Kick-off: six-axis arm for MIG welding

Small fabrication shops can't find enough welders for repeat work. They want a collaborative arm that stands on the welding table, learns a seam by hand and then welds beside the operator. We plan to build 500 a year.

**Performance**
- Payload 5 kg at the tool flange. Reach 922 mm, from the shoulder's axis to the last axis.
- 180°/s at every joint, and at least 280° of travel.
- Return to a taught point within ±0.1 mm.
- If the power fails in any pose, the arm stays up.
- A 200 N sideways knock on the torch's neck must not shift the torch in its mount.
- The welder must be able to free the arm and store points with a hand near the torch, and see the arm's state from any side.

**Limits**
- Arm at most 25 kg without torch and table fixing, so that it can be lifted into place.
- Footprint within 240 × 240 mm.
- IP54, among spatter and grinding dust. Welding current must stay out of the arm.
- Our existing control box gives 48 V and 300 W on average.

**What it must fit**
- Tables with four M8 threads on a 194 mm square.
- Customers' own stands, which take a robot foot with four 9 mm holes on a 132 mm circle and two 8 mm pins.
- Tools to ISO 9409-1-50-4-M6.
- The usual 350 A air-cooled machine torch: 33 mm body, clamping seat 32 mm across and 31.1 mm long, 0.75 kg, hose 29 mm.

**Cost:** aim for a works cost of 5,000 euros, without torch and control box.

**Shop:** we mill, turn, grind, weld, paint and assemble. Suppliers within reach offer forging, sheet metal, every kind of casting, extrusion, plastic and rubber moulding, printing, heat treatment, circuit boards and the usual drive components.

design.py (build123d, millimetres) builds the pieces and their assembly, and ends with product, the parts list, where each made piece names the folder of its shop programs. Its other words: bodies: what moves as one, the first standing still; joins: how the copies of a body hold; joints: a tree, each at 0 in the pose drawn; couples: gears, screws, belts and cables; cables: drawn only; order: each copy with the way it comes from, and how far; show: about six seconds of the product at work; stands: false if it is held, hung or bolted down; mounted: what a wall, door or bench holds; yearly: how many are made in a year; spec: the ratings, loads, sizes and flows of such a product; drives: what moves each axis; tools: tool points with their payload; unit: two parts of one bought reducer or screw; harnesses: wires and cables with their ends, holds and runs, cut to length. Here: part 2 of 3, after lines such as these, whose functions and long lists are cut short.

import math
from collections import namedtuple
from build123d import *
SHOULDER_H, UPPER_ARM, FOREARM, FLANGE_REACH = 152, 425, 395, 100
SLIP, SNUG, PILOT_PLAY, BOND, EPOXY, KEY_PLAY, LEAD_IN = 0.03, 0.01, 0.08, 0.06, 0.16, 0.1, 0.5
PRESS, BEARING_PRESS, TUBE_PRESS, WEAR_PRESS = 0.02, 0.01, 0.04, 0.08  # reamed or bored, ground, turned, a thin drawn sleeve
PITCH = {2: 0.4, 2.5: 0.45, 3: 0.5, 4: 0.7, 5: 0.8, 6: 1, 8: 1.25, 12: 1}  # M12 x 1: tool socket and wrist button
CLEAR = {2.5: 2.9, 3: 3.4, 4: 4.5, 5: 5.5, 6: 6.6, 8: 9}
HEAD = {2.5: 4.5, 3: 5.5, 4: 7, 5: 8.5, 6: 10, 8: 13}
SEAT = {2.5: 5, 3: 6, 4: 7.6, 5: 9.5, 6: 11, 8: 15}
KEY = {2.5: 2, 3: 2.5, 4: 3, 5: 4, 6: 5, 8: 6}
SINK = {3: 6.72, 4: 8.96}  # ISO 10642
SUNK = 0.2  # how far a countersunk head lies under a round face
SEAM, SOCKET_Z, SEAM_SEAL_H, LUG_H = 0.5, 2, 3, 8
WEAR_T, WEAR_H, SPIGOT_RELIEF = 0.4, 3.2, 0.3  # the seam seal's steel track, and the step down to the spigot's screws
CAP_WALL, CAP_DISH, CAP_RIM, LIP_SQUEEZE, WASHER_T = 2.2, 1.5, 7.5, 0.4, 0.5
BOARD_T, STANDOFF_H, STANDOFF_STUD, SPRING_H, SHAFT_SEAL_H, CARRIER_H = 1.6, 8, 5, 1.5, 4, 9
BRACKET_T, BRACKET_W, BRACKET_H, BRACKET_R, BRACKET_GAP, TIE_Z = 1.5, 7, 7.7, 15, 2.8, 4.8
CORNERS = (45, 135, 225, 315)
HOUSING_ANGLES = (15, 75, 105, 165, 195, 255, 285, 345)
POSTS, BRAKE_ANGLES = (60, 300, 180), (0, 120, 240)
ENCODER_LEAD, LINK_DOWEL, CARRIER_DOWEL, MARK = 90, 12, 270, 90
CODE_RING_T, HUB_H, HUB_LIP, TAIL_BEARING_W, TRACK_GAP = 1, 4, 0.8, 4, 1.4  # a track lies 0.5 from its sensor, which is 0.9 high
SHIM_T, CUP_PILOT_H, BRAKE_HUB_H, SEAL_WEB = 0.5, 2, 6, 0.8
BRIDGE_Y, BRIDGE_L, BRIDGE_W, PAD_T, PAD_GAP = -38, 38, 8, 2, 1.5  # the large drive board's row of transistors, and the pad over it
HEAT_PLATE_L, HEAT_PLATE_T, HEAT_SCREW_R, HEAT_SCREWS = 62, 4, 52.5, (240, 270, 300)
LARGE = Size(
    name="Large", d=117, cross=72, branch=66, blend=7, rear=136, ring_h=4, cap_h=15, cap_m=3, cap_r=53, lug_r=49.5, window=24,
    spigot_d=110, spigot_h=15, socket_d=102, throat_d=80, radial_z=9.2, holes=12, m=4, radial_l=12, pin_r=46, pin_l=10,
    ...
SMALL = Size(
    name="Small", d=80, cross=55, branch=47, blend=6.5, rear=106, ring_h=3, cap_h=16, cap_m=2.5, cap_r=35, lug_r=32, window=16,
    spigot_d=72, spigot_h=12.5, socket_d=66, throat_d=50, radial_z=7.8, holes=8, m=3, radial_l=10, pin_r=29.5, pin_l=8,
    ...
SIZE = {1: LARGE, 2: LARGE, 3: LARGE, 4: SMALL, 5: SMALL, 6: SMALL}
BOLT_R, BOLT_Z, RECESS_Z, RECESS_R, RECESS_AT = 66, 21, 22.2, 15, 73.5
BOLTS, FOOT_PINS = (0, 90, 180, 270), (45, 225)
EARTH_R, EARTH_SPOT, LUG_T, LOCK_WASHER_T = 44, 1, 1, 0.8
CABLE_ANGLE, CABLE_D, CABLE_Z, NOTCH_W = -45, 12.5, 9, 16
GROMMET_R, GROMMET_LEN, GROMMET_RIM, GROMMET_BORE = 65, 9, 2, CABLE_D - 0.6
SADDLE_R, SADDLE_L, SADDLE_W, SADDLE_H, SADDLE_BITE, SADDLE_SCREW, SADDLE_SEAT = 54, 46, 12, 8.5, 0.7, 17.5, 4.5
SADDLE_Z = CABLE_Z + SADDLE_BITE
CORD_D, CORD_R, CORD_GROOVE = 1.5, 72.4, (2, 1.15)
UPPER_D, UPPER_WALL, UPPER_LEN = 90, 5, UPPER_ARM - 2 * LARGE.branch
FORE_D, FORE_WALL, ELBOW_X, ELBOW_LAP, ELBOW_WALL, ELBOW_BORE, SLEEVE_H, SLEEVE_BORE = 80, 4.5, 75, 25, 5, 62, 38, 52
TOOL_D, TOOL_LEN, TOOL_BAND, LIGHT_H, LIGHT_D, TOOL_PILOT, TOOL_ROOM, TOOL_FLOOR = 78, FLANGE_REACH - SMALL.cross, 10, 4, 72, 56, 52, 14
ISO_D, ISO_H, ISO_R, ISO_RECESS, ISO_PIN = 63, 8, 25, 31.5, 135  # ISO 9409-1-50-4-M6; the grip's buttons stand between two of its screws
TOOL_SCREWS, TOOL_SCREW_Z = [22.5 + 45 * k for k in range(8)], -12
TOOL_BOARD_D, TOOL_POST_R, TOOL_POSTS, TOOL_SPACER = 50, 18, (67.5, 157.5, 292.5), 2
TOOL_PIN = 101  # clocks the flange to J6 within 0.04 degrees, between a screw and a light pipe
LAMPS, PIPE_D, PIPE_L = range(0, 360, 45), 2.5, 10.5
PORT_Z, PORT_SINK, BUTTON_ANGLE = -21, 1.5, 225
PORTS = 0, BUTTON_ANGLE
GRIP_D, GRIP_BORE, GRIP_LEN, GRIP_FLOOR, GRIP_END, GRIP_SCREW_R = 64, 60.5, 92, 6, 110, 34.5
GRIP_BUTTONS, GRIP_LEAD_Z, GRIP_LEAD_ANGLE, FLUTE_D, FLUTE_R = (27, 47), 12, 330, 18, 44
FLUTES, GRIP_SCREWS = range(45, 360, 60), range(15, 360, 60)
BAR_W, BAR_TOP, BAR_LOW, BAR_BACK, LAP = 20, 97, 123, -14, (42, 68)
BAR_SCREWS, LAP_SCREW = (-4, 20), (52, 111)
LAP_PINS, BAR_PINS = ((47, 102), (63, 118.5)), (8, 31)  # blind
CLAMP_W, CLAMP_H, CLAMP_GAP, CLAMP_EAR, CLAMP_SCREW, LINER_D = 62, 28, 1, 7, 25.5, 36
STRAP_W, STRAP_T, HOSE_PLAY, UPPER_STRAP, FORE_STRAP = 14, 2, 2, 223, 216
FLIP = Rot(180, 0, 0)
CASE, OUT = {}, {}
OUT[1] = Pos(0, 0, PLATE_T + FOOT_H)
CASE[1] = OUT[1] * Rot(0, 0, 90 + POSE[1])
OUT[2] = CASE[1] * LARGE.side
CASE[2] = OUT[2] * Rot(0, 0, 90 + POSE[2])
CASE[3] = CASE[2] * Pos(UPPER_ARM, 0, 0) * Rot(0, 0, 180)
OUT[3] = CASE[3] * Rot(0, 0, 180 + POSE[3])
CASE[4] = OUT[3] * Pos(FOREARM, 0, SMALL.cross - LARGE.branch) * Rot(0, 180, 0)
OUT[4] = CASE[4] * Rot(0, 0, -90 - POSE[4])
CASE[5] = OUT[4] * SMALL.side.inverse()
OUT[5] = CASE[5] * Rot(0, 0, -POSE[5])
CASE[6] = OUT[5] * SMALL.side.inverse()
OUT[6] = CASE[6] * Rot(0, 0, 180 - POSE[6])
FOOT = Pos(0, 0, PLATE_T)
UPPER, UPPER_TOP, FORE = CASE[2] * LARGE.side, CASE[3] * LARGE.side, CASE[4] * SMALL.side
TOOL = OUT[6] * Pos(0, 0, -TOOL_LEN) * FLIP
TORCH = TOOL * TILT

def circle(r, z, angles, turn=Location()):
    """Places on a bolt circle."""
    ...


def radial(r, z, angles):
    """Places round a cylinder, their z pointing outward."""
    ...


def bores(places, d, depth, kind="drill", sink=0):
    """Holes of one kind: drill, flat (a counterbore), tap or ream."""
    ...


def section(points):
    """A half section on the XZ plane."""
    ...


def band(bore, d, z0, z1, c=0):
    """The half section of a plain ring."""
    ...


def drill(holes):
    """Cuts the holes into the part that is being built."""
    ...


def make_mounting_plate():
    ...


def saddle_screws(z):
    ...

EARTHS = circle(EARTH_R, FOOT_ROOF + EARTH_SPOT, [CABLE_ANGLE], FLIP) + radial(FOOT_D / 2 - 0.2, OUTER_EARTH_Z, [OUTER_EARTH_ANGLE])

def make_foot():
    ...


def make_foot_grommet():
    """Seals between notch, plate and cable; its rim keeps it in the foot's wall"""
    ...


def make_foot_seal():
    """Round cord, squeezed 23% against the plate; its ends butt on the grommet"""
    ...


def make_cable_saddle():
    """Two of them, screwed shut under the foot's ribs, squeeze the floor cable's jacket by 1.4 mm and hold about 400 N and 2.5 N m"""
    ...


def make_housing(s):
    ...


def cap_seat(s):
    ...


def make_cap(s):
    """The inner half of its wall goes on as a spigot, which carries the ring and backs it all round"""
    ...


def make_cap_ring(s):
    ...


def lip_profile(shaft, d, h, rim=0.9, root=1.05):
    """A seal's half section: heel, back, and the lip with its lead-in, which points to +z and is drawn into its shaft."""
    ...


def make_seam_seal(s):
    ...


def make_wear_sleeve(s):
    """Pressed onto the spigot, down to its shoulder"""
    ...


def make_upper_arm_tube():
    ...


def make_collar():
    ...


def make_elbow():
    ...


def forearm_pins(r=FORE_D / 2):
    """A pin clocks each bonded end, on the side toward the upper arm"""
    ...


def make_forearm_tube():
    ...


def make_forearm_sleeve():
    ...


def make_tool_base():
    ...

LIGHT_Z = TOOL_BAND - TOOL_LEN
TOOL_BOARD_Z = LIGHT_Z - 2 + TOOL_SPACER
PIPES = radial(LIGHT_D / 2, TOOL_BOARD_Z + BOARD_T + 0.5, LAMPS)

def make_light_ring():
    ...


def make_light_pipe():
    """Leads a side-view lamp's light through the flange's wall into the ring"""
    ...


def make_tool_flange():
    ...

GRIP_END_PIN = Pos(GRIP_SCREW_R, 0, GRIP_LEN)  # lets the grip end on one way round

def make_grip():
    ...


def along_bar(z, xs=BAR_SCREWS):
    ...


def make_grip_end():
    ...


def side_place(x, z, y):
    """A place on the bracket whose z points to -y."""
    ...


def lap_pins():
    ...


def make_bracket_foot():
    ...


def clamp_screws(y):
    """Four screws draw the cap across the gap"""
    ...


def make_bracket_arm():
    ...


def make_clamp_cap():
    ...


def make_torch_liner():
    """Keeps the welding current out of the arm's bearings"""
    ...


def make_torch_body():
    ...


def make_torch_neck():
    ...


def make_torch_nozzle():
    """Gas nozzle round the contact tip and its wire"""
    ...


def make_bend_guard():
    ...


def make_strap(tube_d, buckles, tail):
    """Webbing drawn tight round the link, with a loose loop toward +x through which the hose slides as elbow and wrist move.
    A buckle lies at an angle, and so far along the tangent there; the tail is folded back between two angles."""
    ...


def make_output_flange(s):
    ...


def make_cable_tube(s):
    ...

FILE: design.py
def bearing_plate_profile(s):
    """Clamped flat between gear and motor carrier by twelve axial screws. Both pilots and the front bearing's line-to-line seat are cut in one chucking.
    Plate, carrier and gear are paired by gauge. With 0.01 of play at each pilot and at the rear bearing, the cam lies at most 0.005 + 0.01 x 0.83 = 0.013 off centre.
    The seal goes in from the gear's side, up to a web whose other face is the housing shoulder that a 6806 or 6704 asks for"""
    seal, nose, flange, front, face = s.shaft_seal_d / 2, (s.hat_d - SNUG) / 2, (s.spigot_d - PILOT_PLAY) / 2, s.seal_z - 1.5, s.gear_end - 1.2
    seat, ring, top, shoulder = s.bearing_d / 2, (s.pilot_d - SNUG) / 2, s.floor + CUP_PILOT_H, s.floor - s.bearing_w
    return [(s.hub_d / 2, front, LEAD_IN), (s.hub_d / 2, face), (nose, face, 0.3), (nose, s.gear_end), (flange, s.gear_end, 0.3), (flange, s.floor, 0.3),
            (ring, s.floor), (ring, top, 0.3), (ring - 2, top, 0.3), (ring - 2, s.floor), (seat, s.floor, 0.3), (seat, shoulder), (seal - SEAL_WEB, shoulder),
            (seal - SEAL_WEB, s.seal_back), (seal, s.seal_back), (seal, front, LEAD_IN)]


def bearing_plate_holes(s):
    sizes = (CORNERS, CLEAR[3]), (HOUSING_ANGLES, CLEAR[s.m]), ([CARRIER_DOWEL], 3 + KEY_PLAY)
    return [hole for angles, d in sizes for hole in bores(circle(s.gear_r, s.floor, angles), d, s.flange_t + 0.5)]


def make_bearing_plate(s):
    with BuildPart() as plate:
        revolve(section(bearing_plate_profile(s)))
        drill(bearing_plate_holes(s))
    return plate.part


def motor_carrier_profile(s):
    """A flanged cup, whose pilot, stator seat and rear bearing seat are bored in one chucking. The rear bearing floats against the wave spring; the nose centres the brake.
    The stator is shrunk in, and bonded with 150 C epoxy in the wider front of its seat: at 2 MPa that holds 160 N m (small: 25) however far the hot cup outgrows it."""
    lip, nose, flange, r, mouth = s.shaft_d / 2 + 1, (s.brake_bore - SLIP) / 2, (s.spigot_d - PILOT_PLAY) / 2, s.carrier_d / 2, s.floor + CUP_PILOT_H + 0.2
    glued, cup, room, seat = (s.stator_d + EPOXY) / 2, (s.stator_d - s.shrink) / 2, s.stator_d / 2 - 1, (s.bearing_d + SNUG) / 2
    step, back, floor, top = s.stack_z + 0.4 * s.stack, s.stack_z + s.stack, s.brake_z - SPRING_H, s.brake_z + 1.5
    outside = [(flange, s.floor, 0.3), (flange, s.flange_z, 0.3), (r, s.flange_z), (r, s.brake_z, LEAD_IN), (nose, s.brake_z), (nose, top, 0.3)]
    inside = [(lip, top, 0.3), (lip, floor), (seat, floor), (seat, s.wall_z, 0.3), (room, s.wall_z), (room, back), (cup, back), (cup, step + 0.4), (glued, step),
              (glued, mouth, 0.3), (s.pilot_d / 2, mouth), (s.pilot_d / 2, s.floor, 0.3)]
    return outside + inside


def motor_carrier_holes(s):
    corners, screws, dowel = (circle(s.gear_r, s.flange_z, angles) for angles in (CORNERS, HOUSING_ANGLES, [CARRIER_DOWEL]))
    return [*bores(corners, CLEAR[3], s.flange_t + 0.5, sink=SINK[3]), *bores(screws, CLEAR[s.m], s.flange_t + 0.5), *bores(dowel, 3 - PRESS, s.flange_t + 0.5, "ream")]


def lead_window_depth(s):
    return s.brake_z - s.wall_z + 3


def make_motor_carrier(s):
    with BuildPart() as carrier:
        revolve(section(motor_carrier_profile(s)))
        drill(motor_carrier_holes(s) + bores(lead_notches(s, s.brake_z, s.motor_lead), s.notch_d, lead_window_depth(s), "flat") + brake_threads(s))
    return carrier.part


def brake_threads(s):
    return bores(circle(s.post_r, s.brake_z, BRAKE_ANGLES), 3, s.brake_z - s.wall_z + 1, "tap")


def journals(s):
    """Diameter, start and end of the seats that are ground in one holding: of inner seal, cam, shaft seal, front bearing, rotor, rear bearing, brake hub and code ring."""
    nose_end, cam_end, front, rear, hub_end = s.gear_z + 0.4, s.wave_z + s.wave_h, s.floor - s.bearing_w, s.wall_z + s.bearing_w + 0.5, s.brake_hub_z + BRAKE_HUB_H + 1
    return [(s.nose_d - 0.1, s.shaft_z, nose_end), (s.tail_d + BEARING_PRESS, nose_end, cam_end), (s.shaft_d - SLIP, cam_end, front), (s.shaft_d + BEARING_PRESS, front, s.floor),
            (s.rotor_bore - BOND, s.floor, s.stack_z + s.stack + 1), (s.shaft_d + BEARING_PRESS, s.wall_z, rear), (s.tail_d + PRESS, rear, hub_end), (s.tail_d - PRESS, hub_end, s.shaft_end)]


def shaft_flats(s):
    """Start and end of the ground flats that drive the cam, and of those that drive brake hub and code ring."""
    return (s.shaft_z, s.wave_z + s.wave_h), (s.brake_hub_z, s.shaft_end)


def rotor_shaft_profile(s, stock=0):
    (nose, nose_end), (cam, cam_end), (track, track_end), (front, _), (seat, collar), (rear, rear_end), (hub, hub_end), (tail, _) = ((d / 2 + stock, end) for d, _, end in journals(s))
    nose_end, cam_end, rear_end = nose_end - stock / 2, cam_end - stock / 2, rear_end + stock / 2
    bore, shoulder, rim, edge = s.tube_d / 2 + 0.5, s.shaft_d / 2 + 1.2, seat - stock + 1, 0.1 + stock / 2
    return [(bore, s.shaft_z, 0.2), (nose, s.shaft_z, LEAD_IN + stock), (nose, nose_end), (cam, nose_end, edge), (cam, cam_end), (track, cam_end, edge), (track, track_end - 1), (front, track_end),
            (front, s.floor), (shoulder, s.floor), (shoulder, s.floor + 1), (seat, s.floor + 3 + stock), (seat, collar), (rim, collar), (rim, collar + 1.5), (shoulder, collar + 4),
            (shoulder, s.wall_z), (rear, s.wall_z), (rear, rear_end, edge), (hub, rear_end), (hub, hub_end - 1), (tail, hub_end), (tail, s.shaft_end, 0.1 + stock), (bore, s.shaft_end, 0.3)]


def make_rotor_shaft(s):
    with BuildPart() as shaft:
        revolve(section(rotor_shaft_profile(s)))
        revolve(section(band(s.groove_d, s.shaft_d, s.groove_z, s.wave_z)), mode=Mode.SUBTRACT)
        for start, end in shaft_flats(s):
            with BuildSketch(Plane.XY.offset(start)), PolarLocations(s.flats / 2 + 2, 2):
                Rectangle(4, s.tail_d)
            extrude(amount=end - start, mode=Mode.SUBTRACT)
    return shaft.part


def lead_notches(s, z, *angles):
    """The leads run back in these, inside the motor's outline, so that the housing's ledge passes over them."""
    return circle(s.notch_r, z, angles or (s.motor_lead, s.brake_lead))


def board_carrier_profile(s):
    """The pilot centres it on the brake."""
    bore, nose, r, z = s.track_room / 2, (s.track_room + 3 - SLIP) / 2, s.brake_d / 2, s.carrier_z
    return [(bore, z - 1, 0.3), (nose, z - 1, 0.3), (nose, z), (r, z, 0.3), (r, s.encoder_z, 0.3), (bore, s.encoder_z, 0.3)]


def board_carrier_holes(s):
    screws = circle(s.post_r, s.encoder_z, BRAKE_ANGLES)
    return [*bores(screws, SEAT[3], CARRIER_H - 2.5, "flat"), *bores(screws, CLEAR[3], CARRIER_H + 0.5), *bores(circle(s.post_r, s.encoder_z, POSTS), 3, CARRIER_H + 1, "tap")]


def make_board_carrier(s):
    with BuildPart() as carrier:
        revolve(section(board_carrier_profile(s)))
        drill(board_carrier_holes(s) + bores(lead_notches(s, s.encoder_z), s.notch_d, CARRIER_H, "flat"))
    return carrier.part


def motor_ring_hub_profile(s):
    """Its lip stops on the shim on the shaft's end. The tail bearing stands out of it and centres the code ring."""
    bore, lip, seat, boss, r, z = s.tail_d / 2, s.tube_d / 2 + 1.2, (s.tail_seat - BEARING_PRESS) / 2, s.flats / 2 + 3.5, s.track_d / 2, s.track_z - CODE_RING_T
    return [(bore, s.carrier_z - 0.6, 0.3), (boss, s.carrier_z - 0.6, 0.3), (boss, z - 1.2), (r, z - 1.2, 0.2), (r, z), (seat, z, 0.3), (seat, s.tail_z), (lip, s.tail_z, LEAD_IN),
            (lip, s.tail_z - HUB_LIP), (bore, s.tail_z - HUB_LIP)]


def motor_ring_screw(s):
    """Bears on a flat of the shaft."""
    return radial(s.flats / 2 + 3, s.carrier_z + 1.3, [0])


def motor_ring_hub_holes(s):
    return bores([place * Pos(0, 0, 0.5) for place in motor_ring_screw(s)], 2, 4, "tap")


def output_ring_hub_profile(s):
    """Its sleeve passes the encoder board and stops on the shim on the tail bearing's inner ring."""
    bore, nose, r, z = s.tail_bore / 2, s.tail_seat / 2, s.track_d / 2, s.output_track_z
    return [(bore, s.tail_end + SHIM_T, 0.2), (bore + 0.9, s.tail_end + SHIM_T, 0.1), (bore + 0.9, z), (nose, z, 0.2), (nose, z + CODE_RING_T), (r, z + CODE_RING_T, 0.1), (r, z + HUB_H, 0.2), (bore, z + HUB_H, 0.2)]


def output_ring_screw(s):
    return radial((s.tail_bore - PRESS) / 2 + 3, s.output_track_z + (CODE_RING_T + HUB_H) / 2, [0])


def output_ring_hub_holes(s):
    return bores(radial(s.track_d / 2, output_ring_screw(s)[0].position.Z, [0]), 2, (s.track_d - s.tail_bore) / 2 + 1, "tap")


def make_ring_hub(profile, holes):
    with BuildPart() as hub:
        revolve(section(profile))
        drill(holes)
    return hub.part


def heat_plate_outline():
    with BuildSketch() as outline:
        Circle(LARGE.room_d / 2 + 0.3)
        with Locations((0, BRIDGE_Y + BRIDGE_W / 2 + 1)):
            Rectangle(HEAT_PLATE_L, LARGE.d, align=(Align.CENTER, Align.MAX), mode=Mode.INTERSECT)
        fillet(outline.vertices(), 2)
    return outline.sketch


def heat_plate_holes():
    return bores(circle(HEAT_SCREW_R, LARGE.rear, HEAT_SCREWS, FLIP), CLEAR[3], HEAT_PLATE_T + 0.5)


def bridge_outline():
    with BuildSketch() as outline, Locations((0, BRIDGE_Y)):
        RectangleRounded(BRIDGE_L, BRIDGE_W, 2)
    return outline.sketch


def make_heat_plate():
    """Leads the large bridge's 4 W from the pad on its thermal vias into the housing's rim, at about 3 K/W."""
    rim = Plane.XY.offset(LARGE.rear)
    with BuildPart() as plate:
        extrude(rim * heat_plate_outline(), HEAT_PLATE_T)
        extrude(rim * bridge_outline(), LARGE.drive_z + BOARD_T + PAD_GAP - LARGE.rear)
        drill(heat_plate_holes())
    return plate.part


def make_board(d, bore, post_r, posts, notch_d=0, notches=()):
    with BuildPart() as board:
        with BuildSketch():
            Circle(d / 2)
            Circle(bore / 2, mode=Mode.SUBTRACT)
            with Locations(*circle(post_r, 0, posts)):
                Circle(1.6, mode=Mode.SUBTRACT)
        extrude(amount=BOARD_T)
        drill(bores(notches, notch_d, BOARD_T, "flat"))
    return board.part


def encoder_board(s):
    return s.brake_d, s.tail_bore + 3, s.post_r, POSTS, s.notch_d, lead_notches(s, BOARD_T)


def drive_board(s):
    return s.drive_d, s.tube_d - 3, s.post_r, POSTS


def make_large_drive_board():
    """With holes for the two pegs of the wrist's socket."""
    with BuildPart() as board:
        add(make_board(*drive_board(LARGE)))
        drill(bores([Pos(*WRIST_SOCKET, BOARD_T) * Pos(-7.2, y) for y in (0, 2.5)], 1.7, BOARD_T, "flat"))
    return board.part


WRIST_SOCKET = 26, -12.5
TOOL_BOARD = TOOL_BOARD_D, 10, TOOL_POST_R, TOOL_POSTS
TIE_NOTCH = 1.5, 2.8  # depth and length


def bracket_edge(reach):
    """Half the outline of a bracket's base, which widens toward its screw."""
    wide = (BRACKET_W + reach / 4) / 2
    return [(reach + 4, wide), (reach - 3, wide), (BRACKET_GAP + 3 * BRACKET_T, BRACKET_W / 2)]


def make_cable_bracket(reach):
    """An angle whose notched tongue stands beside the axis and takes a cable tie; its screw lies at x = reach."""
    t = BRACKET_T
    with BuildPart() as bracket:
        with BuildSketch(Plane.XZ) as angle:
            Polygon((BRACKET_GAP, 0), (reach + 4, 0), (reach + 4, t), (BRACKET_GAP + t, t), (BRACKET_GAP + t, BRACKET_H), (BRACKET_GAP, BRACKET_H), align=None)
            fillet(angle.vertices().sort_by_distance((BRACKET_GAP, 0))[0], 2 * t)
            fillet(angle.vertices().sort_by_distance((BRACKET_GAP + t, t))[0], t)
        extrude(amount=BRACKET_W / 2, both=True)
        with BuildSketch():
            Polygon(*bracket_edge(reach), *[(x, -y) for x, y in reversed(bracket_edge(reach))], align=None)
        extrude(amount=t)
        with Locations((reach, 0, 0)):
            Cylinder(CLEAR[3] / 2, 3 * t, mode=Mode.SUBTRACT)
        with Locations((BRACKET_GAP, -BRACKET_W / 2, TIE_Z), (BRACKET_GAP, BRACKET_W / 2, TIE_Z)):
            Box(3 * t, 2 * TIE_NOTCH[0], TIE_NOTCH[1], mode=Mode.SUBTRACT)
    return bracket.part


# ---------------------------------------------------------------- the drive's bought units
def make_ring(profile, holes=()):
    """A bought round part, from its half section."""
    with BuildPart() as ring:
        revolve(section(profile))
        drill(holes)
    return ring.part


def race(s):
    """Front, middle and back of the crossed roller bearing."""
    front, back = s.gear_z + s.spline_h, s.gear_end - s.hat_t
    return front, (front + back) / 2, back


def make_circular_spline(s):
    r, z = s.teeth_d / 2, s.gear_z
    profile = [(r + 1, z, 0.3), (s.spline_d / 2, z, 0.3), (s.spline_d / 2, z + s.spline_h), (r, z + s.spline_h), (r, z + 2), (r + 1, z + 2)]
    return make_ring(profile, bores(circle(s.spline_r, z, s.spline_angles, FLIP), CLEAR[s.m], s.spline_h))


def inner_race_threads(s):
    return bores(circle(s.spline_r, race(s)[0], s.spline_angles, FLIP), s.m, 2 * s.m, "tap")


def make_inner_race(s):
    """The inner ring with its row of rollers."""
    (front, middle, back), r, bore = race(s), s.race_d / 2, s.teeth_d / 2 + 1
    return make_ring([(bore, front), (r, front), (r, middle - s.roller), (r + s.roller, middle), (r, middle + s.roller), (r, back - 1), (bore, back - 1)], inner_race_threads(s))


def outer_race_threads(s):
    return [*bores(circle(s.gear_r, race(s)[2], HOUSING_ANGLES), s.m, 2.5 * s.m, "tap"), *bores(circle(s.gear_r, race(s)[2], CORNERS), 3, 2.5 * s.m, "tap")]


def make_outer_race(s):
    (front, middle, back), r = race(s), s.race_d / 2 + 0.05
    profile = [(r, front + 1), (s.gear_d / 2 - 0.02, front + 1, LEAD_IN), (s.gear_d / 2 - 0.02, back), (r, back), (r, middle + s.roller), (r + s.roller, middle), (r, middle - s.roller)]
    return make_ring(profile, outer_race_threads(s))


def make_flexspline(s):
    r, back, rim = s.teeth_d / 2 - 0.05, race(s)[2], s.gear_d / 2 - 0.02
    profile = [(r - 0.6, s.wave_z), (r, s.wave_z), (r, back), (rim, back), (rim, s.gear_end), (s.hat_d / 2, s.gear_end, 0.3), (s.hat_d / 2, back + 0.6), (r - 0.6, back + 0.6)]
    return make_ring(profile, bores(circle(s.gear_r, s.gear_end, HOUSING_ANGLES + CORNERS), CLEAR[s.m], s.hat_t))


def make_wave_generator(s):
    r, z0, z1 = s.teeth_d / 2 - 0.7, s.wave_z, s.wave_z + s.wave_h
    balls = r - 0.5 * s.wave_h
    with BuildPart() as cam:
        revolve(section([(0, z0), (balls, z0), (balls, z0 + 1), (r - 1, z0 + 1), (r - 1, z0), (r, z0), (r, z1), (r - 1, z1), (r - 1, z1 - 1), (balls, z1 - 1), (balls, z1), (0, z1)]))
        with BuildSketch(Plane.XY.offset(z0)):
            Circle(s.tail_d / 2)
            Rectangle(s.flats + BOND, s.teeth_d, mode=Mode.INTERSECT)
        extrude(amount=s.wave_h, mode=Mode.SUBTRACT)
        chamfer(cam.faces().filter_by(Plane.XY).group_by(Axis.Z)[-1].sort_by(SortBy.AREA)[-1].inner_wires()[0].edges(), 0.2)
    return cam.part


def make_circlip(s):
    """DIN 471; holds the cam against the shaft's shoulder."""
    r = s.groove_d / 2
    with BuildPart() as clip:
        with BuildSketch(Plane.XY.offset(s.wave_z - s.clip_t)):
            Circle(r + 2 * s.clip_t)
            with Locations((r + 2, 2.5), (r + 2, -2.5)):
                Circle(1.9)
                Circle(1, mode=Mode.SUBTRACT)
            Circle(r, mode=Mode.SUBTRACT)
            with Locations((r, 0)):
                Rectangle(10, 1.5, mode=Mode.SUBTRACT)
        extrude(amount=s.clip_t)
    return clip.part


def make_stator(s):
    bore, r, z0, z1, back = s.stator_bore / 2, s.stator_d / 2, s.stator_z, s.stator_z + s.stator_h, s.stack_z + s.stack
    return make_ring([(bore + 1, z0, 1), (r - 2, z0, 1), (r - 2, s.stack_z), (r, s.stack_z, 0.3), (r, back), (r - 2, back), (r - 2, z1, 0.5), (bore + 1, z1, 1),
                      (bore + 1, back), (bore, back), (bore, s.stack_z), (bore + 1, s.stack_z)])


def make_rotor(s):
    return make_ring(band(s.rotor_bore, s.stator_bore - 1, s.stack_z - 1, s.stack_z + s.stack + 1, 0.3))


def ball_track(bore, d, w, play):
    """Where a bearing's rings part; the balls go with the inner one."""
    r = (0.6 * bore + 0.4 * d) / 2 + play
    return [(r, 0), (r, w / 4), (r + w / 4, w / 2), (r, 3 * w / 4), (r, w)]


def make_bearing_inner(bore, d, w):
    return make_ring([(bore / 2, w, 0.3), (bore / 2, 0, 0.3), *ball_track(bore, d, w, 0)])


def make_bearing_outer(bore, d, w):
    return make_ring([(d / 2, w, 0.2), (d / 2, 0, 0.2), *ball_track(bore, d, w, 0.03)])


def make_wave_spring(s):
    return make_ring(band(s.bearing_d - 3.6, s.bearing_d - 0.6, s.wall_z + s.bearing_w, s.wall_z + s.bearing_w + SPRING_H))


def make_shaft_seal(shaft, d):
    """Fitted with its lip toward the gear's grease."""
    return make_ring(lip_profile(shaft, d + 0.2, SHAFT_SEAL_H))


def make_brake(s):
    """Friction plate, armature and magnet body round the disc's gap, with a centring recess and a notch for the motor's leads."""
    bore, r, gap, recess, z = s.brake_bore / 2, s.brake_d / 2, s.disc_d / 2 + 0.5, s.track_room / 2 + 1.5, s.brake_z
    profile = [(bore, z), (r, z), (r, z + 2), (r - 2, z + 2), (r - 2, z + 5), (r, z + 5), (r, s.carrier_z, LEAD_IN), (recess, s.carrier_z), (recess, s.carrier_z - 1.2), (bore, s.carrier_z - 1.2),
               (bore, z + 5), (gap, z + 5), (gap, z + 2), (bore, z + 2)]
    return make_ring(profile, [*bores(circle(s.post_r, s.carrier_z, BRAKE_ANGLES), CLEAR[3], s.brake_h), *bores(lead_notches(s, s.carrier_z, s.motor_lead), s.notch_d, s.brake_h, "flat")])


def make_brake_hub(s):
    """Pressed over the shaft's flats, up to their ends. The brake's torque puts 5 MPa (small: 2) on its four faces."""
    with BuildPart() as hub:
        with BuildSketch(Plane.XY.offset(s.brake_hub_z)):
            Circle((s.brake_bore - 1) / 2)
            Rectangle(s.square, s.square, mode=Mode.INTERSECT)
            with BuildSketch(mode=Mode.SUBTRACT):
                Circle(s.tail_d / 2)
                Rectangle(s.flats + BOND, s.disc_d, mode=Mode.INTERSECT)
        extrude(amount=BRAKE_HUB_H)
        chamfer(hub.faces().sort_by(Axis.Z)[-1].outer_wire().edges(), LEAD_IN)
        chamfer(hub.faces().sort_by(Axis.Z)[0].inner_wires()[0].edges(), 0.15)
    return hub.part


def make_brake_disc(s):
    """A lined steel core, which slides on the square hub."""
    with BuildPart() as disc:
        with BuildSketch(Plane.XY.offset(s.brake_z + 2.1)):
            Circle(s.disc_d / 2)
            with BuildSketch(mode=Mode.SUBTRACT):
                Circle((s.brake_bore - 0.6) / 2)
                Rectangle(s.square + BOND, s.square + BOND, mode=Mode.INTERSECT)
        extrude(amount=2.8)
    return disc.part


def make_code_ring(s, z):
    """The motor's ring faces the encoder board's underside and gives the angle. The output's faces its top,
    and only tells which of its 101 turns the motor is in, for which 1.7 degrees will do."""
    return make_ring(band(s.tail_seat + BOND, s.track_d, z, z + CODE_RING_T))


def shim_sizes(s):
    """One shim under each code ring's hub takes up the stack (0.3 by root-sum-square, 0.65 at worst). They are picked in steps of 0.05 by depth gauge,
    the motor's first, so that each track lies 0.5 from its own sensor."""
    return {"motor": (s.tube_d + 2, s.tail_d - 0.1), "output": (s.tail_bore + 0.1, s.tail_bore + 2)}


def make_shim(s, ring):
    return make_ring(band(*shim_sizes(s)[ring], 0, SHIM_T))


def make_heat_pad():
    with BuildPart() as pad:
        extrude(Plane.XY.offset(LARGE.drive_z + BOARD_T) * bridge_outline(), PAD_T)
    return pad.part


# ---------------------------------------------------------------- standard parts
def make_screw(m, length, sunk=False):
    """ISO 4762, or ISO 10642 if sunk."""
    r = m / 2
    head = [(r, r - SINK[m] / 2), (SINK[m] / 2, 0), (0, 0)] if sunk else [(r, 0), (HEAD[m] / 2, 0), (HEAD[m] / 2, m, 0.1 * m), (0, m)]
    with BuildPart() as screw:
        revolve(section([(0, -length), (r, -length, 0.12 * m), *head]))
        with BuildSketch(Plane.XY.offset(head[-1][1])):
            RegularPolygon((KEY[m] - 0.5 * sunk) / 2, 6, major_radius=False)
        extrude(amount=-(0.4 if sunk else 0.55) * m, mode=Mode.SUBTRACT)
    return screw.part


def make_dowel(d, length):
    return make_ring(band(0, d, 0, length, 0.1 * d))


def make_set_screw():
    """ISO 4026 M2 x 3."""
    with BuildPart() as screw:
        revolve(section(band(0, 2, -3, 0, 0.3)))
        with BuildSketch():
            RegularPolygon(0.45, 6, major_radius=False)
        extrude(amount=-1.2, mode=Mode.SUBTRACT)
    return screw.part


def make_cap_washer(s):
    """Seals the screw's hole; ISO 7092 sizes."""
    return make_ring(band(s.cap_m + 0.2, SEAT[s.cap_m], -WASHER_T, 0))


def make_standoff():
    with BuildPart() as standoff:
        with BuildSketch():
            RegularPolygon(2.5, 6, major_radius=False)
        extrude(amount=STANDOFF_H)
        revolve(section(band(0, 3, -STANDOFF_STUD, 0)))
        revolve(section(band(0, 3, 1.5, STANDOFF_H)), mode=Mode.SUBTRACT)
    return standoff.part


def make_tool_socket():
    return make_ring([(0, -9), (6, -9), (6, 0), (7.2, 0), (7.2, 2.5), (6, 2.5), (6, 9.5), (4, 9.5), (4, 3), (0, 3)])


PLUG_END = 32


def make_tool_plug():
    return make_ring([(6, 2.5), (7.5, 2.5), (7.5, 13), (8.2, 13), (8.2, 18), (6, 20), (5.5, 27), (3.5, PLUG_END), (0, PLUG_END), (0, 10.5), (6, 10.5)])


def make_button(d, length):
    r = d / 2
    return make_ring([(0, -length), (r, -length, 0.3), (r, 0), (r + 1.2, 0), (r + 1.2, 2, 0.8), (r - 1.2, 2), (r - 1.2, 1.2), (r - 1.6, 1.2), (r - 1.6, 3, 0.6), (0, 3)])


def make_lead_grommet():
    return make_ring([(1.3, -4), (2.9, -4), (3.6, -2.7), (3.15, -2.7), (3.15, 0.6), (4, 0.6), (4, 2.2, 0.8), (1.3, 2.2)])


# ---------------------------------------------------------------- assembly
def on(frames, s, places, part):
    """Copies of a part at these places in every joint of size s, or in all six."""
    return [frames[j] * place * part for j in SIZE if s in (None, SIZE[j]) for place in (places(SIZE[j]) if places else [Location()])]


def radial_screws(s):
    return radial(s.relief_d / 2 - SUNK, s.radial_z, s.radial_angles)


def link_dowel(s):
    return circle(s.pin_r, SOCKET_Z - s.m, [LINK_DOWEL])


def spline_screws(s):
    return circle(s.spline_r, SOCKET_Z + s.m + 0.5, s.spline_angles, FLIP)


def housing_screws(s):
    return circle(s.gear_r, s.ledge - 1, HOUSING_ANGLES)


def carrier_screws(s):
    return circle(s.gear_r, s.flange_z, CORNERS)


def brake_screws(s):
    return circle(s.post_r, s.carrier_z + 2.5, BRAKE_ANGLES)


def cap_screws(s):
    return circle(s.cap_r, s.cap_z + cap_seat(s) + WASHER_T, CORNERS)


def bearings(s):
    return [Pos(0, 0, s.floor - s.bearing_w), Pos(0, 0, s.wall_z)]


def standoffs(s):
    return circle(s.post_r, s.encoder_z + BOARD_T, POSTS) + circle(s.post_r, s.drive_z + BOARD_T, POSTS[2:])


def board_screws(s):
    return circle(s.post_r, s.drive_z + BOARD_T, POSTS[:2]) + circle(s.post_r, s.bracket_z, POSTS[2:])


def at(size, turn=Location()):
    """The one place at the height that a joint's size of this name gives."""
    return lambda s: [Pos(0, 0, getattr(s, size) if isinstance(size, str) else size) * turn]


OVER = Rot(0, 180, 0)
STRAPS = UPPER * Pos(0, 0, UPPER_STRAP - LARGE.branch) * Rot(0, 0, -108), FORE * Pos(0, 0, FOREARM - SMALL.branch - FORE_STRAP) * Rot(0, 0, -45)
SOCKET, BUTTON = radial(TOOL_D / 2 - PORT_SINK, PORT_Z, PORTS)
GRIP_LEAD = TOOL * Rot(0, 0, GRIP_LEAD_ANGLE)
NOTCH = FOOT * Rot(0, 0, CABLE_ANGLE)

if __name__ == "__main__":
    assembly = Compound(children=[
        make_mounting_plate(),  # Mounting plate-1
        FOOT * make_foot(),  # Foot-1
        *[FOOT * place * make_screw(8, 35) for place in circle(BOLT_R, BOLT_Z, BOLTS)],  # Foot bolt
        *[FOOT * place * make_dowel(8, 20) for place in circle(BOLT_R, -12, FOOT_PINS)],  # Foot dowel
        NOTCH * Location(Plane.YZ.offset(GROMMET_R)) * make_foot_grommet(),  # Foot grommet-1
        NOTCH * make_foot_seal(),  # Foot seal-1
        *[NOTCH * Location(Plane.YZ.offset(SADDLE_R)) * Pos(0, SADDLE_Z) * Rot(0, 0, turn) * make_cable_saddle() for turn in (180, 0)],  # Cable saddle
        *[FOOT * place * make_screw(4, 20) for place in saddle_screws(SADDLE_Z - SADDLE_H + SADDLE_SEAT)],  # Saddle screw
        *[FOOT * place * Pos(0, 0, lug) * make_ring(band(4.3, 8, 0, LOCK_WASHER_T)) for place, lug in zip(EARTHS, (LUG_T, 0))],  # Earth washer
        *[FOOT * place * Pos(0, 0, lug + LOCK_WASHER_T) * make_screw(4, 8) for place, lug in zip(EARTHS, (LUG_T, 0))],  # Earth screw
        *on(CASE, LARGE, None, make_housing(LARGE)),  # Large housing
        *on(CASE, LARGE, at(SEAM + SEAM_SEAL_H, FLIP), make_seam_seal(LARGE)),  # Large seam seal
        *on(OUT, LARGE, None, make_wear_sleeve(LARGE)),  # Large wear sleeve
        *on(CASE, LARGE, housing_screws, make_screw(LARGE.m, LARGE.housing_l)),  # Large housing screw
        *on(CASE, LARGE, at("rear"), make_cap_ring(LARGE)),  # Large cap ring
        *on(CASE, LARGE, at("cap_z"), make_cap(LARGE)),  # Large cap
        *on(CASE, LARGE, cap_screws, make_cap_washer(LARGE)),  # Large cap washer
        *on(CASE, LARGE, cap_screws, make_screw(LARGE.cap_m, 20)),  # Large cap screw
        *on(OUT, LARGE, None, make_output_flange(LARGE)),  # Large output flange
        *on(OUT, LARGE, None, make_cable_tube(LARGE)),  # Large cable tube
        *on(OUT, LARGE, radial_screws, make_screw(LARGE.m, LARGE.radial_l, sunk=True)),  # Large link screw
        *on(OUT, LARGE, link_dowel, make_dowel(LARGE.m, LARGE.pin_l)),  # Large link dowel
        *on(OUT, LARGE, spline_screws, make_screw(LARGE.m, LARGE.spline_l)),  # Large spline screw
        *on(OUT, LARGE, None, make_circular_spline(LARGE)),  # Large circular spline
        *on(OUT, LARGE, None, make_inner_race(LARGE)),  # Large crossed roller inner ring
        *on(CASE, LARGE, None, make_outer_race(LARGE)),  # Large crossed roller outer ring
        *on(CASE, LARGE, None, make_flexspline(LARGE)),  # Large flexspline
        *on(CASE, LARGE, None, make_wave_generator(LARGE)),  # Large wave generator
        *on(CASE, LARGE, None, make_circlip(LARGE)),  # Large circlip
        *on(CASE, LARGE, None, make_motor_carrier(LARGE)),  # Large motor carrier
        *on(CASE, LARGE, carrier_screws, make_screw(3, LARGE.carrier_l, sunk=True)),  # Large carrier screw
        *on(CASE, LARGE, at("seal_back", FLIP), make_shaft_seal(LARGE.shaft_d, LARGE.shaft_seal_d)),  # Large shaft seal
        *on(OUT, LARGE, at("inner_seal_z"), make_shaft_seal(LARGE.nose_d, LARGE.inner_seal_d)),  # Large inner seal
        *on(CASE, LARGE, None, make_stator(LARGE)),  # Large stator
        *on(CASE, LARGE, None, make_rotor(LARGE)),  # Large rotor
        *on(CASE, LARGE, None, make_rotor_shaft(LARGE)),  # Large rotor shaft
        *on(CASE, LARGE, bearings, make_bearing_inner(*LARGE.bearing)),  # Large bearing inner ring
        *on(CASE, LARGE, bearings, make_bearing_outer(*LARGE.bearing)),  # Large bearing outer ring
        *on(CASE, LARGE, None, make_wave_spring(LARGE)),  # Large wave spring
        *on(CASE, LARGE, None, make_bearing_plate(LARGE)),  # Large bearing plate
        *on(CASE, LARGE, None, make_brake(LARGE)),  # Large brake
        *on(CASE, LARGE, None, make_brake_disc(LARGE)),  # Large brake disc
        *on(CASE, LARGE, None, make_brake_hub(LARGE)),  # Large brake hub
        *on(CASE, LARGE, brake_screws, make_screw(3, LARGE.brake_l)),  # Large brake screw
        *on(CASE, LARGE, None, make_board_carrier(LARGE)),  # Large board carrier
        *on(OUT, LARGE, at("tail_z"), make_bearing_inner(*LARGE.tail_bearing)),  # Large tail bearing inner ring
        *on(CASE, LARGE, at("tail_z"), make_bearing_outer(*LARGE.tail_bearing)),  # Large tail bearing outer ring
        *on(CASE, LARGE, None, make_ring_hub(motor_ring_hub_profile(LARGE), motor_ring_hub_holes(LARGE))),  # Large motor ring hub
        *on(OUT, LARGE, None, make_ring_hub(output_ring_hub_profile(LARGE), output_ring_hub_holes(LARGE))),  # Large output ring hub
        *on(CASE, LARGE, at("shaft_end"), make_shim(LARGE, "motor")),  # Large motor ring shim
        *on(OUT, LARGE, at("tail_end"), make_shim(LARGE, "output")),  # Large output ring shim
        *on(CASE, LARGE, None, make_code_ring(LARGE, LARGE.track_z - CODE_RING_T)),  # Large motor code ring
        *on(OUT, LARGE, None, make_code_ring(LARGE, LARGE.output_track_z)),  # Large output code ring
        *on(CASE, LARGE, at("encoder_z"), make_board(*encoder_board(LARGE))),  # Large encoder board
        *on(CASE, LARGE, at("drive_z"), make_large_drive_board()),  # Large drive board
        *on(CASE, LARGE, at("bracket_z", OVER), make_cable_bracket(LARGE.post_r)),  # Large cable bracket
        *on(CASE, LARGE, None, make_heat_pad()),  # Large heat pad
        *on(CASE, LARGE, None, make_heat_plate()),  # Large heat plate
        *on(CASE, LARGE, lambda s: circle(HEAT_SCREW_R, s.rear + HEAT_PLATE_T, HEAT_SCREWS), make_screw(3, 10)),  # Large heat plate screw
        *on(CASE, SMALL, None, make_housing(SMALL)),  # Small housing
        *on(CASE, SMALL, at(SEAM + SEAM_SEAL_H, FLIP), make_seam_seal(SMALL)),  # Small seam seal
        *on(OUT, SMALL, None, make_wear_sleeve(SMALL)),  # Small wear sleeve
        *on(CASE, SMALL, housing_screws, make_screw(SMALL.m, SMALL.housing_l)),  # Small housing screw
        *on(CASE, SMALL, at("rear"), make_cap_ring(SMALL)),  # Small cap ring
        *on(CASE, SMALL, at("cap_z"), make_cap(SMALL)),  # Small cap
        *on(CASE, SMALL, cap_screws, make_cap_washer(SMALL)),  # Small cap washer
        *on(CASE, SMALL, cap_screws, make_screw(SMALL.cap_m, 20)),  # Small cap screw
        *on(OUT, SMALL, None, make_output_flange(SMALL)),  # Small output flange
        *on(OUT, SMALL, None, make_cable_tube(SMALL)),  # Small cable tube
        *on(OUT, SMALL, radial_screws, make_screw(SMALL.m, SMALL.radial_l, sunk=True)),  # Small link screw
        *on(OUT, SMALL, link_dowel, make_dowel(SMALL.m, SMALL.pin_l)),  # Small link dowel
        *on(OUT, SMALL, spline_screws, make_screw(SMALL.m, SMALL.spline_l)),  # Small spline screw
        *on(OUT, SMALL, None, make_circular_spline(SMALL)),  # Small circular spline
        *on(OUT, SMALL, None, make_inner_race(SMALL)),  # Small crossed roller inner ring
        *on(CASE, SMALL, None, make_outer_race(SMALL)),  # Small crossed roller outer ring
        *on(CASE, SMALL, None, make_flexspline(SMALL)),  # Small flexspline
        *on(CASE, SMALL, None, make_wave_generator(SMALL)),  # Small wave generator
        *on(CASE, SMALL, None, make_circlip(SMALL)),  # Small circlip
        *on(CASE, SMALL, None, make_motor_carrier(SMALL)),  # Small motor carrier
        *on(CASE, SMALL, carrier_screws, make_screw(3, SMALL.carrier_l, sunk=True)),  # Small carrier screw

        *on(CASE, SMALL, at("seal_back", FLIP), make_shaft_seal(SMALL.shaft_d, SMALL.shaft_seal_d)),  # Small shaft seal
        *on(OUT, SMALL, at("inner_seal_z"), make_shaft_seal(SMALL.nose_d, SMALL.inner_seal_d)),  # Small inner seal
        *on(CASE, SMALL, None, make_stator(SMALL)),  # Small stator
        *on(CASE, SMALL, None, make_rotor(SMALL)),  # Small rotor
        *on(CASE, SMALL, None, make_rotor_shaft(SMALL)),  # Small rotor shaft
        *on(CASE, SMALL, bearings, make_bearing_inner(*SMALL.bearing)),  # Small bearing inner ring
        *on(CASE, SMALL, bearings, make_bearing_outer(*SMALL.bearing)),  # Small bearing outer ring
        *on(CASE, SMALL, None, make_wave_spring(SMALL)),  # Small wave spring
        *on(CASE, SMALL, None, make_bearing_plate(SMALL)),  # Small bearing plate
        *on(CASE, SMALL, None, make_brake(SMALL)),  # Small brake
        *on(CASE, SMALL, None, make_brake_disc(SMALL)),  # Small brake disc
        *on(CASE, SMALL, None, make_brake_hub(SMALL)),  # Small brake hub
        *on(CASE, SMALL, brake_screws, make_screw(3, SMALL.brake_l)),  # Small brake screw
        *on(CASE, SMALL, None, make_board_carrier(SMALL)),  # Small board carrier
        *on(OUT, SMALL, at("tail_z"), make_bearing_inner(*SMALL.tail_bearing)),  # Small tail bearing inner ring
        *on(CASE, SMALL, at("tail_z"), make_bearing_outer(*SMALL.tail_bearing)),  # Small tail bearing outer ring
        *on(CASE, SMALL, None, make_ring_hub(motor_ring_hub_profile(SMALL), motor_ring_hub_holes(SMALL))),  # Small motor ring hub
        *on(OUT, SMALL, None, make_ring_hub(output_ring_hub_profile(SMALL), output_ring_hub_holes(SMALL))),  # Small output ring hub
        *on(CASE, SMALL, at("shaft_end"), make_shim(SMALL, "motor")),  # Small motor ring shim
        *on(OUT, SMALL, at("tail_end"), make_shim(SMALL, "output")),  # Small output ring shim
        *on(CASE, SMALL, None, make_code_ring(SMALL, SMALL.track_z - CODE_RING_T)),  # Small motor code ring
        *on(OUT, SMALL, None, make_code_ring(SMALL, SMALL.output_track_z)),  # Small output code ring
        *on(CASE, SMALL, at("encoder_z"), make_board(*encoder_board(SMALL))),  # Small encoder board
        *on(CASE, SMALL, at("drive_z"), make_board(*drive_board(SMALL))),  # Small drive board
        *on(CASE, SMALL, at("bracket_z", OVER), make_cable_bracket(SMALL.post_r)),  # Small cable bracket
        *on(CASE, None, lambda s: circle(s.gear_r, s.floor - 3.5, [CARRIER_DOWEL]), make_dowel(3, 12)),  # Carrier dowel
        *on(CASE, None, motor_ring_screw, make_set_screw()),  # Motor ring screw
        *on(OUT, None, output_ring_screw, make_set_screw()),  # Output ring screw
        *on(CASE, None, standoffs, make_standoff()),  # Standoff
        *on(CASE, None, board_screws, make_screw(3, 6)),  # Board screw
        *on(OUT, None, at(SOCKET_Z, OVER), make_cable_bracket(BRACKET_R)),  # Output cable bracket
        *on(OUT, None, lambda s: circle(BRACKET_R, SOCKET_Z - BRACKET_T, [180], FLIP), make_screw(3, 6)),  # Bracket screw
        UPPER * make_upper_arm_tube(),  # Upper arm tube-1
        *[end * place * make_screw(LARGE.m, LARGE.radial_l, sunk=True) for end in (UPPER, UPPER_TOP) for place in radial_screws(LARGE)],  # Tube screw
        *[end * place * make_dowel(LARGE.m, LARGE.pin_l) for end in (UPPER, UPPER_TOP) for place in link_dowel(LARGE)],  # Tube dowel
        *[end * make_collar() for end in (UPPER, UPPER_TOP)],  # Collar
        OUT[3] * make_elbow(),  # Elbow-1
        FORE * make_forearm_tube(),  # Forearm tube-1
        FORE * make_forearm_sleeve(),  # Forearm sleeve-1
        *[FORE * place * make_screw(SMALL.m, SMALL.radial_l, sunk=True) for place in radial_screws(SMALL)],  # Sleeve screw
        *[FORE * place * make_dowel(SMALL.m, SMALL.pin_l) for place in link_dowel(SMALL)],  # Sleeve dowel
        *[FORE * place * Pos(0, 0, -8.3) * make_dowel(3, 8) for place in forearm_pins()],  # Forearm pin
        OUT[6] * make_tool_base(),  # Tool base-1
        TOOL * circle(ISO_D / 2, LIGHT_Z - 4.5, [TOOL_PIN])[0] * make_dowel(3, 8),  # Tool flange dowel-1
        TOOL * Pos(0, 0, TOOL_BOARD_Z) * make_board(*TOOL_BOARD),  # Tool board-1
        *[TOOL * place * make_ring(band(3.2, 7, 0, TOOL_SPACER)) for place in circle(TOOL_POST_R, TOOL_BOARD_Z - TOOL_SPACER, TOOL_POSTS)],  # Tool board washer
        *[TOOL * place * make_screw(3, 8) for place in circle(TOOL_POST_R, TOOL_BOARD_Z + BOARD_T, TOOL_POSTS)],  # Tool board screw
        TOOL * Pos(0, 0, LIGHT_Z) * make_light_ring(),  # Light ring-1
        *[TOOL * place * make_light_pipe() for place in PIPES],  # Light pipe
        TOOL * make_tool_flange(),  # Tool flange-1
        *[TOOL * place * make_screw(3, 30) for place in circle(ISO_D / 2, TOOL_SCREW_Z, TOOL_SCREWS)],  # Tool flange screw
        TOOL * SOCKET * make_tool_socket(),  # Tool socket-1
        TOOL * SOCKET * make_tool_plug(),  # Tool plug-1
        TOOL * BUTTON * make_button(12, 9),  # Wrist button-1
        TOOL * make_grip(),  # Grip-1
        *[TOOL * place * make_screw(6, 12) for place in circle(ISO_R, GRIP_FLOOR, BOLTS)],  # Grip screw
        TOOL * circle(ISO_R, -6, [ISO_PIN])[0] * make_dowel(6, 12),  # Grip dowel-1
        *[TOOL * radial(GRIP_D / 2, z, [BUTTON_ANGLE])[0] * make_button(10.08, 10) for z in GRIP_BUTTONS],  # Grip button
        TOOL * radial(GRIP_D / 2 + 0.5, GRIP_LEAD_Z, [GRIP_LEAD_ANGLE])[0] * make_lead_grommet(),  # Lead grommet-1
        TOOL * make_grip_end(),  # Grip end-1
        TOOL * GRIP_END_PIN * Pos(0, 0, -5) * make_dowel(3, 10),  # Grip end dowel-1
        *[TOOL * place * make_screw(3, 16) for place in circle(GRIP_SCREW_R, GRIP_END - 7, GRIP_SCREWS)],  # Grip end screw
        TOOL * make_bracket_foot(),  # Bracket foot-1
        *[TOOL * place * make_dowel(5, 16) for place in along_bar(GRIP_END - 8, BAR_PINS)],  # Bracket foot dowel
        *[TOOL * place * make_screw(6, 16) for place in along_bar(BAR_LOW - 6)],  # Bracket foot screw
        TORCH * make_bracket_arm(),  # Bracket arm-1
        TOOL * side_place(*LAP_SCREW, CLAMP_GAP / 2 - BAR_W + 6) * make_screw(6, 25),  # Lap screw-1
        *[TOOL * place * Pos(0, 0, -8) * make_dowel(5, 16) for place in lap_pins()],  # Lap dowel
        TORCH * make_clamp_cap(),  # Clamp cap-1
        *[TORCH * place * make_screw(4, 16) for place in clamp_screws(-CLAMP_EAR + 0.5)],  # Clamp screw
        TORCH * make_torch_liner(),  # Torch liner-1
        TORCH * make_torch_body(),  # Torch body-1
        TORCH * make_torch_neck(),  # Torch neck-1
        TORCH * make_torch_nozzle(),  # Torch nozzle-1
        TORCH * make_bend_guard(),  # Bend guard-1
        STRAPS[0] * make_strap(UPPER_D, [(-106, 0), (-59, 28)], (-106, -58)),  # Upper arm strap-1
        STRAPS[1] * make_strap(FORE_D, [(102, 0)], (102, 150)),  # Forearm strap-1
    ])


# ---------------------------------------------------------------- product
def point(frame, x=0, y=0, z=0):
    return [round(v, 4) for v in (frame * Pos(x, y, z)).position]


def way(frame, x=0, y=0, z=1):
    return [round(v, 6) for v in (frame * Pos(x, y, z)).position - frame.position]


def made(name, material, finish):
    return {name: {"folder": name.lower().replace(" ", "_"), "material": material, "finish": finish}}


def unit(name, grams, finish="steel", **more):
    return {"bought": name, "grams": grams, "finish": finish, **more}


def screw(m, length, standard="ISO4762", finish="blackened steel"):
    return {"bought": f"{standard} M{m}x{length}", "finish": finish}


def thread(male, d, start, end):
    return {"male": male, "d": d, "pitch": PITCH[d], "from": start, "to": end}


def threads(holes):
    return [thread(False, hole.d, point(hole.place), point(hole.place, z=-hole.depth)) for hole in holes]


WHITE, BLACK, AL = "#f4f3ee paint", "#151517 paint", "aluminium 6061-T6"


def joint_pieces(s):
    k = s is SMALL
    gear = f"strain wave reducer, hat type size {(25, 14)[k]}, 100:1, with sealed crossed roller bearing and O-rings; bolt holes and cam bore to order"
    motor = "frameless servo motor " + ("85x18, 48 V 600 W 15 A 1.9 Nm 3100 rpm", "50x08, 48 V 90 W 2.6 A 0.28 Nm 3100 rpm")[k]
    brake = f"spring-applied brake 48 V {('8 W 2', '4 W 0.4')[k]} Nm, steel-cored disc for a square hub, lead notch to order"
    bearing = f"thin-section ball bearing {(6806, 6704)[k]}-2Z {s.shaft_d}x{s.bearing_d}x{s.bearing_w}"
    tail_bearing = f"thin-section ball bearing {(6704, 6702)[k]}-2RS {s.tail_bore}x{s.tail_seat}x{TAIL_BEARING_W}"
    code_ring = f"magnetic nonius ring {s.tail_seat}x{s.track_d}x{CODE_RING_T}, 32 and 31 pole pairs"
    bought = {
        "circular spline": unit(gear, (250, 55)[k]), "flexspline": unit(gear, (110, 45)[k]), "wave generator": unit(gear, (150, 30)[k]),
        "crossed roller inner ring": unit(gear, (350, 105)[k], threads=threads(inner_race_threads(s))),
        "crossed roller outer ring": unit(gear, (450, 135)[k], threads=threads(outer_race_threads(s))),
        "stator": unit(motor, (420, 68)[k], "copper"), "rotor": unit(motor, (150, 19)[k]),
        "bearing inner ring": unit(bearing, (9, 2)[k]), "bearing outer ring": unit(bearing, (16, 4)[k]),
        "brake": unit(brake, (330, 125)[k], "blackened steel"), "brake disc": unit(brake, (25, 9)[k]),
        "brake hub": unit(f"hardened square brake hub {s.square} x {BRAKE_HUB_H}, bore to order", (18, 8)[k]),
        "wear sleeve": unit(f"thin-wall stainless shaft wear sleeve {s.spigot_d} x {WEAR_T}, ground, trimmed to {WEAR_H}", (2.7, 1.8)[k], "stainless steel"),
        **{f"{ring} ring shim": unit(f"steel shim washer {bore:g} x {d:g}, picked from 0.05 to 1 thick", 0.8 if d > 25 else 0.2) for ring, (bore, d) in shim_sizes(s).items()},
        "tail bearing inner ring": unit(tail_bearing, (2, 1.3)[k]), "tail bearing outer ring": unit(tail_bearing, (4, 2.3)[k]),
        "motor code ring": unit(code_ring, (4, 2.5)[k], "dark grey plastic"), "output code ring": unit(code_ring, (4, 2.5)[k], "dark grey plastic"),
        "wave spring": unit(f"wave spring for a {s.bearing_d} mm bore, free height 3, {s.preload} N at {SPRING_H}", (2, 1)[k]),
        "circlip": unit(f"circlip DIN 471 {s.tail_d} x {s.clip_t}", (3.2, 1.2)[k], "blackened steel"),
        "inner seal": unit(f"lip seal G{s.nose_d}x{s.inner_seal_d}x4", (3, 1)[k], "black rubber", material="rubber NBR"),
        "shaft seal": unit(f"lip seal G{s.shaft_d}x{s.shaft_seal_d}x4", (3, 2)[k], "black rubber", material="rubber NBR"),
        "cap washer": unit(f"self-retaining nylon sealing washer for M{s.cap_m}", 0.02, "white plastic"),
        "housing screw": screw(s.m, s.housing_l), "link screw": screw(s.m, s.radial_l, "ISO10642"), "spline screw": screw(s.m, s.spline_l),
        "carrier screw": screw(3, s.carrier_l, "ISO10642"), "brake screw": screw(3, s.brake_l), "cap screw": screw(s.cap_m, 20, finish="stainless steel"),
        "link dowel": {"bought": f"ISO2338 {s.m}x{s.pin_l}"},
    }
    pieces = {f"{s.name} {name}": entry for name, entry in bought.items()}
    for name, material, finish in [
        ("housing", "aluminium A356", WHITE), ("cap", *(("polycarbonate", "#dcefff plastic"), ("PC-ABS", "#f4f3ee plastic"))[k]), ("cap ring", "silicone", "#f4570f plastic"), ("seam seal", "rubber NBR", "black rubber"),
        ("output flange", "aluminium 7075-T6", "aluminium"), ("cable tube", "stainless steel 304", "stainless steel"), ("motor carrier", AL, "aluminium"),
        ("rotor shaft", "alloy steel 42CrMo4", "steel"), ("bearing plate", AL, "aluminium"), ("board carrier", AL, "aluminium"), ("motor ring hub", AL, "aluminium"), ("output ring hub", AL, "aluminium"),
        ("encoder board", "FR4", "green plastic"), ("drive board", "FR4", "green plastic"), ("cable bracket", "stainless steel 304", "stainless steel"),
    ]:
        pieces |= made(f"{s.name} {name}", material, finish)
    return pieces


TORCH_NAME = "air-cooled MIG machine torch 350 A with hose pack"
PIECES = {
    **joint_pieces(LARGE), **joint_pieces(SMALL),
    **made("Mounting plate", "mild steel S235", BLACK), **made("Foot", "aluminium A356", WHITE), **made("Elbow", "aluminium A356", WHITE), **made("Foot grommet", "rubber NBR", "black rubber"),
    **made("Upper arm tube", AL, WHITE), **made("Forearm tube", AL, WHITE), **made("Forearm sleeve", AL, "aluminium"), **made("Collar", "silicone", "#a3a6ad plastic"),
    **made("Output cable bracket", "stainless steel 304", "stainless steel"), **made("Tool base", AL, "aluminium"), **made("Tool flange", AL, "aluminium"),
    **made("Light ring", "acrylic", "#dcefff plastic"), **made("Tool board", "FR4", "green plastic"), **made("Torch liner", "acetal (POM)", "black plastic"),
    **made("Grip", AL, BLACK), **made("Grip end", AL, BLACK), **made("Bracket foot", AL, BLACK), **made("Bracket arm", AL, BLACK), **made("Clamp cap", AL, BLACK),
    "Foot bolt": screw(8, 35), "Earth screw": screw(4, 8, finish="zinc steel"), "Saddle screw": screw(4, 20), "Board screw": screw(3, 6), "Bracket screw": screw(3, 6),
    "Tube screw": screw(LARGE.m, LARGE.radial_l, "ISO10642"), "Sleeve screw": screw(SMALL.m, SMALL.radial_l, "ISO10642"), "Tool board screw": screw(3, 8), "Tool flange screw": screw(3, 30),
    "Grip screw": screw(6, 12), "Grip end screw": screw(3, 16), "Bracket foot screw": screw(6, 16), "Lap screw": screw(6, 25, finish="stainless steel"), "Clamp screw": screw(4, 16),
    "Foot dowel": {"bought": "ISO2338 8x20"}, "Tube dowel": {"bought": "ISO2338 4x10"}, "Sleeve dowel": {"bought": "ISO2338 3x8"}, "Forearm pin": {"bought": "ISO2338 3x8"},
    "Grip dowel": {"bought": "ISO2338 6x12"}, "Lap dowel": {"bought": "ISO2338 5x16"}, "Bracket foot dowel": {"bought": "ISO2338 5x16"}, "Grip end dowel": {"bought": "ISO2338 3x10"},
    "Carrier dowel": {"bought": "ISO2338 3x12"}, "Motor ring screw": screw(2, 3, "ISO4026"), "Output ring screw": screw(2, 3, "ISO4026"), "Tool flange dowel": {"bought": "ISO2338 3x8"},
    **made("Cable saddle", AL, "aluminium"), "Foot seal": unit(f"round sealing cord {CORD_D}, cut to 440", 1, "black rubber", material="rubber NBR"),
    **made("Large heat plate", AL, "aluminium"), "Large heat plate screw": screw(3, 10),
    "Large heat pad": unit(f"insulating thermal pad {BRIDGE_L} x {BRIDGE_W} x {PAD_T}, 3 W/mK, adhesive on one side", 1.8, "#7f9cc0 plastic", material="silicone"),
    "Earth washer": unit("serrated lock washer DIN 6798 A4.3", 0.2, "zinc steel"), "Tool board washer": unit(f"nylon spacer 3.2 x 7 x {TOOL_SPACER}", 0.07, "white plastic"),
    "Light pipe": unit(f"polished light guide rod {PIPE_D} x {PIPE_L}", 0.06, "clear", material="acrylic"),
    "Standoff": unit("hexagon spacer M3 x 8 + 5, male-female", 1.3, "brass", threads=[thread(True, 3, [0, 0, 0], [0, 0, -STANDOFF_STUD]), thread(False, 3, [0, 0, STANDOFF_H], [0, 0, 1.5])]),
    "Lead grommet": unit("push-in grommet 3 x 6", 0.2, "black rubber", material="rubber EPDM"),
    "Tool socket": unit("M12 8-pin panel socket with leads, 30 V 2 A", 12, "chrome", threads=[thread(True, 12, [0, 0, 0], [0, 0, -9]), thread(True, 12, [0, 0, 2.5], [0, 0, 9.5])]),
    "Tool plug": unit("M12 8-pin moulded plug, 30 V 2 A", 12, "black plastic", threads=[thread(False, 12, [0, 0, 2.5], [0, 0, 10.5])]),
    "Wrist button": unit("sealed push button M12 with leads, 24 V 0.1 A", 7, "chrome", threads=[thread(True, 12, [0, 0, 0], [0, 0, -9])]),
    "Grip button": unit("press-in push button with knurled body for a 10 mm hole, 24 V 0.1 A", 5, "chrome"),
    "Torch body": unit(TORCH_NAME, 330, "#3a3a3c plastic"), "Torch neck": unit(TORCH_NAME, 230, "brass"), "Torch nozzle": unit(TORCH_NAME, 80, "copper"), "Bend guard": unit(TORCH_NAME, 110, "black plastic"),
    "Upper arm strap": unit("hook-and-loop strap 14 x 400 with buckles and a hose loop", 12, "#242426 plastic", material="fabric"),
    "Forearm strap": unit("hook-and-loop strap 14 x 350 with buckle and a hose loop", 10, "#242426 plastic", material="fabric"),
}

SHARED = {"Standoff": 4, "Board screw": 3, "Output cable bracket": 1, "Bracket screw": 1, "Carrier dowel": 1, "Motor ring screw": 1, "Output ring screw": 1}
GEAR = "flexspline", "circular spline", "crossed roller inner ring", "crossed roller outer ring"
CASE_SIDE = ("housing", "seam seal", "housing screw", "cap ring", "cap", "cap washer", "cap screw", "crossed roller outer ring", "flexspline", "motor carrier", "carrier screw", "shaft seal", "stator", "Carrier dowel",
             "bearing outer ring", "wave spring", "bearing plate", "brake", "brake screw", "board carrier", "encoder board", "drive board", "cable bracket", "Standoff", "Board screw")
OUT_SIDE = ("output flange", "cable tube", "link screw", "link dowel", "spline screw", "circular spline", "crossed roller inner ring", "inner seal", "wear sleeve",
            "tail bearing inner ring", "output ring shim", "output ring hub", "output code ring", "Output ring screw", "Output cable bracket", "Bracket screw")
ROTOR_SIDE = "rotor shaft", "rotor", "wave generator", "circlip", "bearing inner ring", "brake hub", "brake disc", "motor ring shim", "motor ring hub", "tail bearing outer ring", "motor code ring", "Motor ring screw"
COOLING = "heat pad", "heat plate", "heat plate screw"


def copies(name, count, first=1):
    return [f"{name}-{first + k}" for k in range(count)]


def of(j, *names):
    """The copies of these pieces in joint j."""
    s, found = SIZE[j], []
    counts = {"housing screw": 8, "cap washer": 4, "cap screw": 4, "carrier screw": 4, "brake screw": 3, "bearing inner ring": 2, "bearing outer ring": 2, "heat plate screw": 3, "link screw": s.holes, "spline screw": s.holes}
    for name in names:
        n = SHARED.get(name) or counts.get(name, 1)
        found += copies(name, n, (j - 1) * n + 1) if name in SHARED else copies(f"{s.name} {name}", n, (j - 1) % 3 * n + 1)
    return found


def one(j, name):
    return of(j, name)[0]


LINKS = "base", "shoulder", "upper arm", "forearm", "wrist 1", "wrist 2", "tool"
SPIGOTS = {1: "Foot-1", 2: one(1, "housing"), 3: "Elbow-1", 4: one(5, "housing"), 5: one(6, "housing"), 6: "Tool base-1"}
TORCH_COPIES = ["Torch body-1", "Torch neck-1", "Torch nozzle-1", "Bend guard-1"]
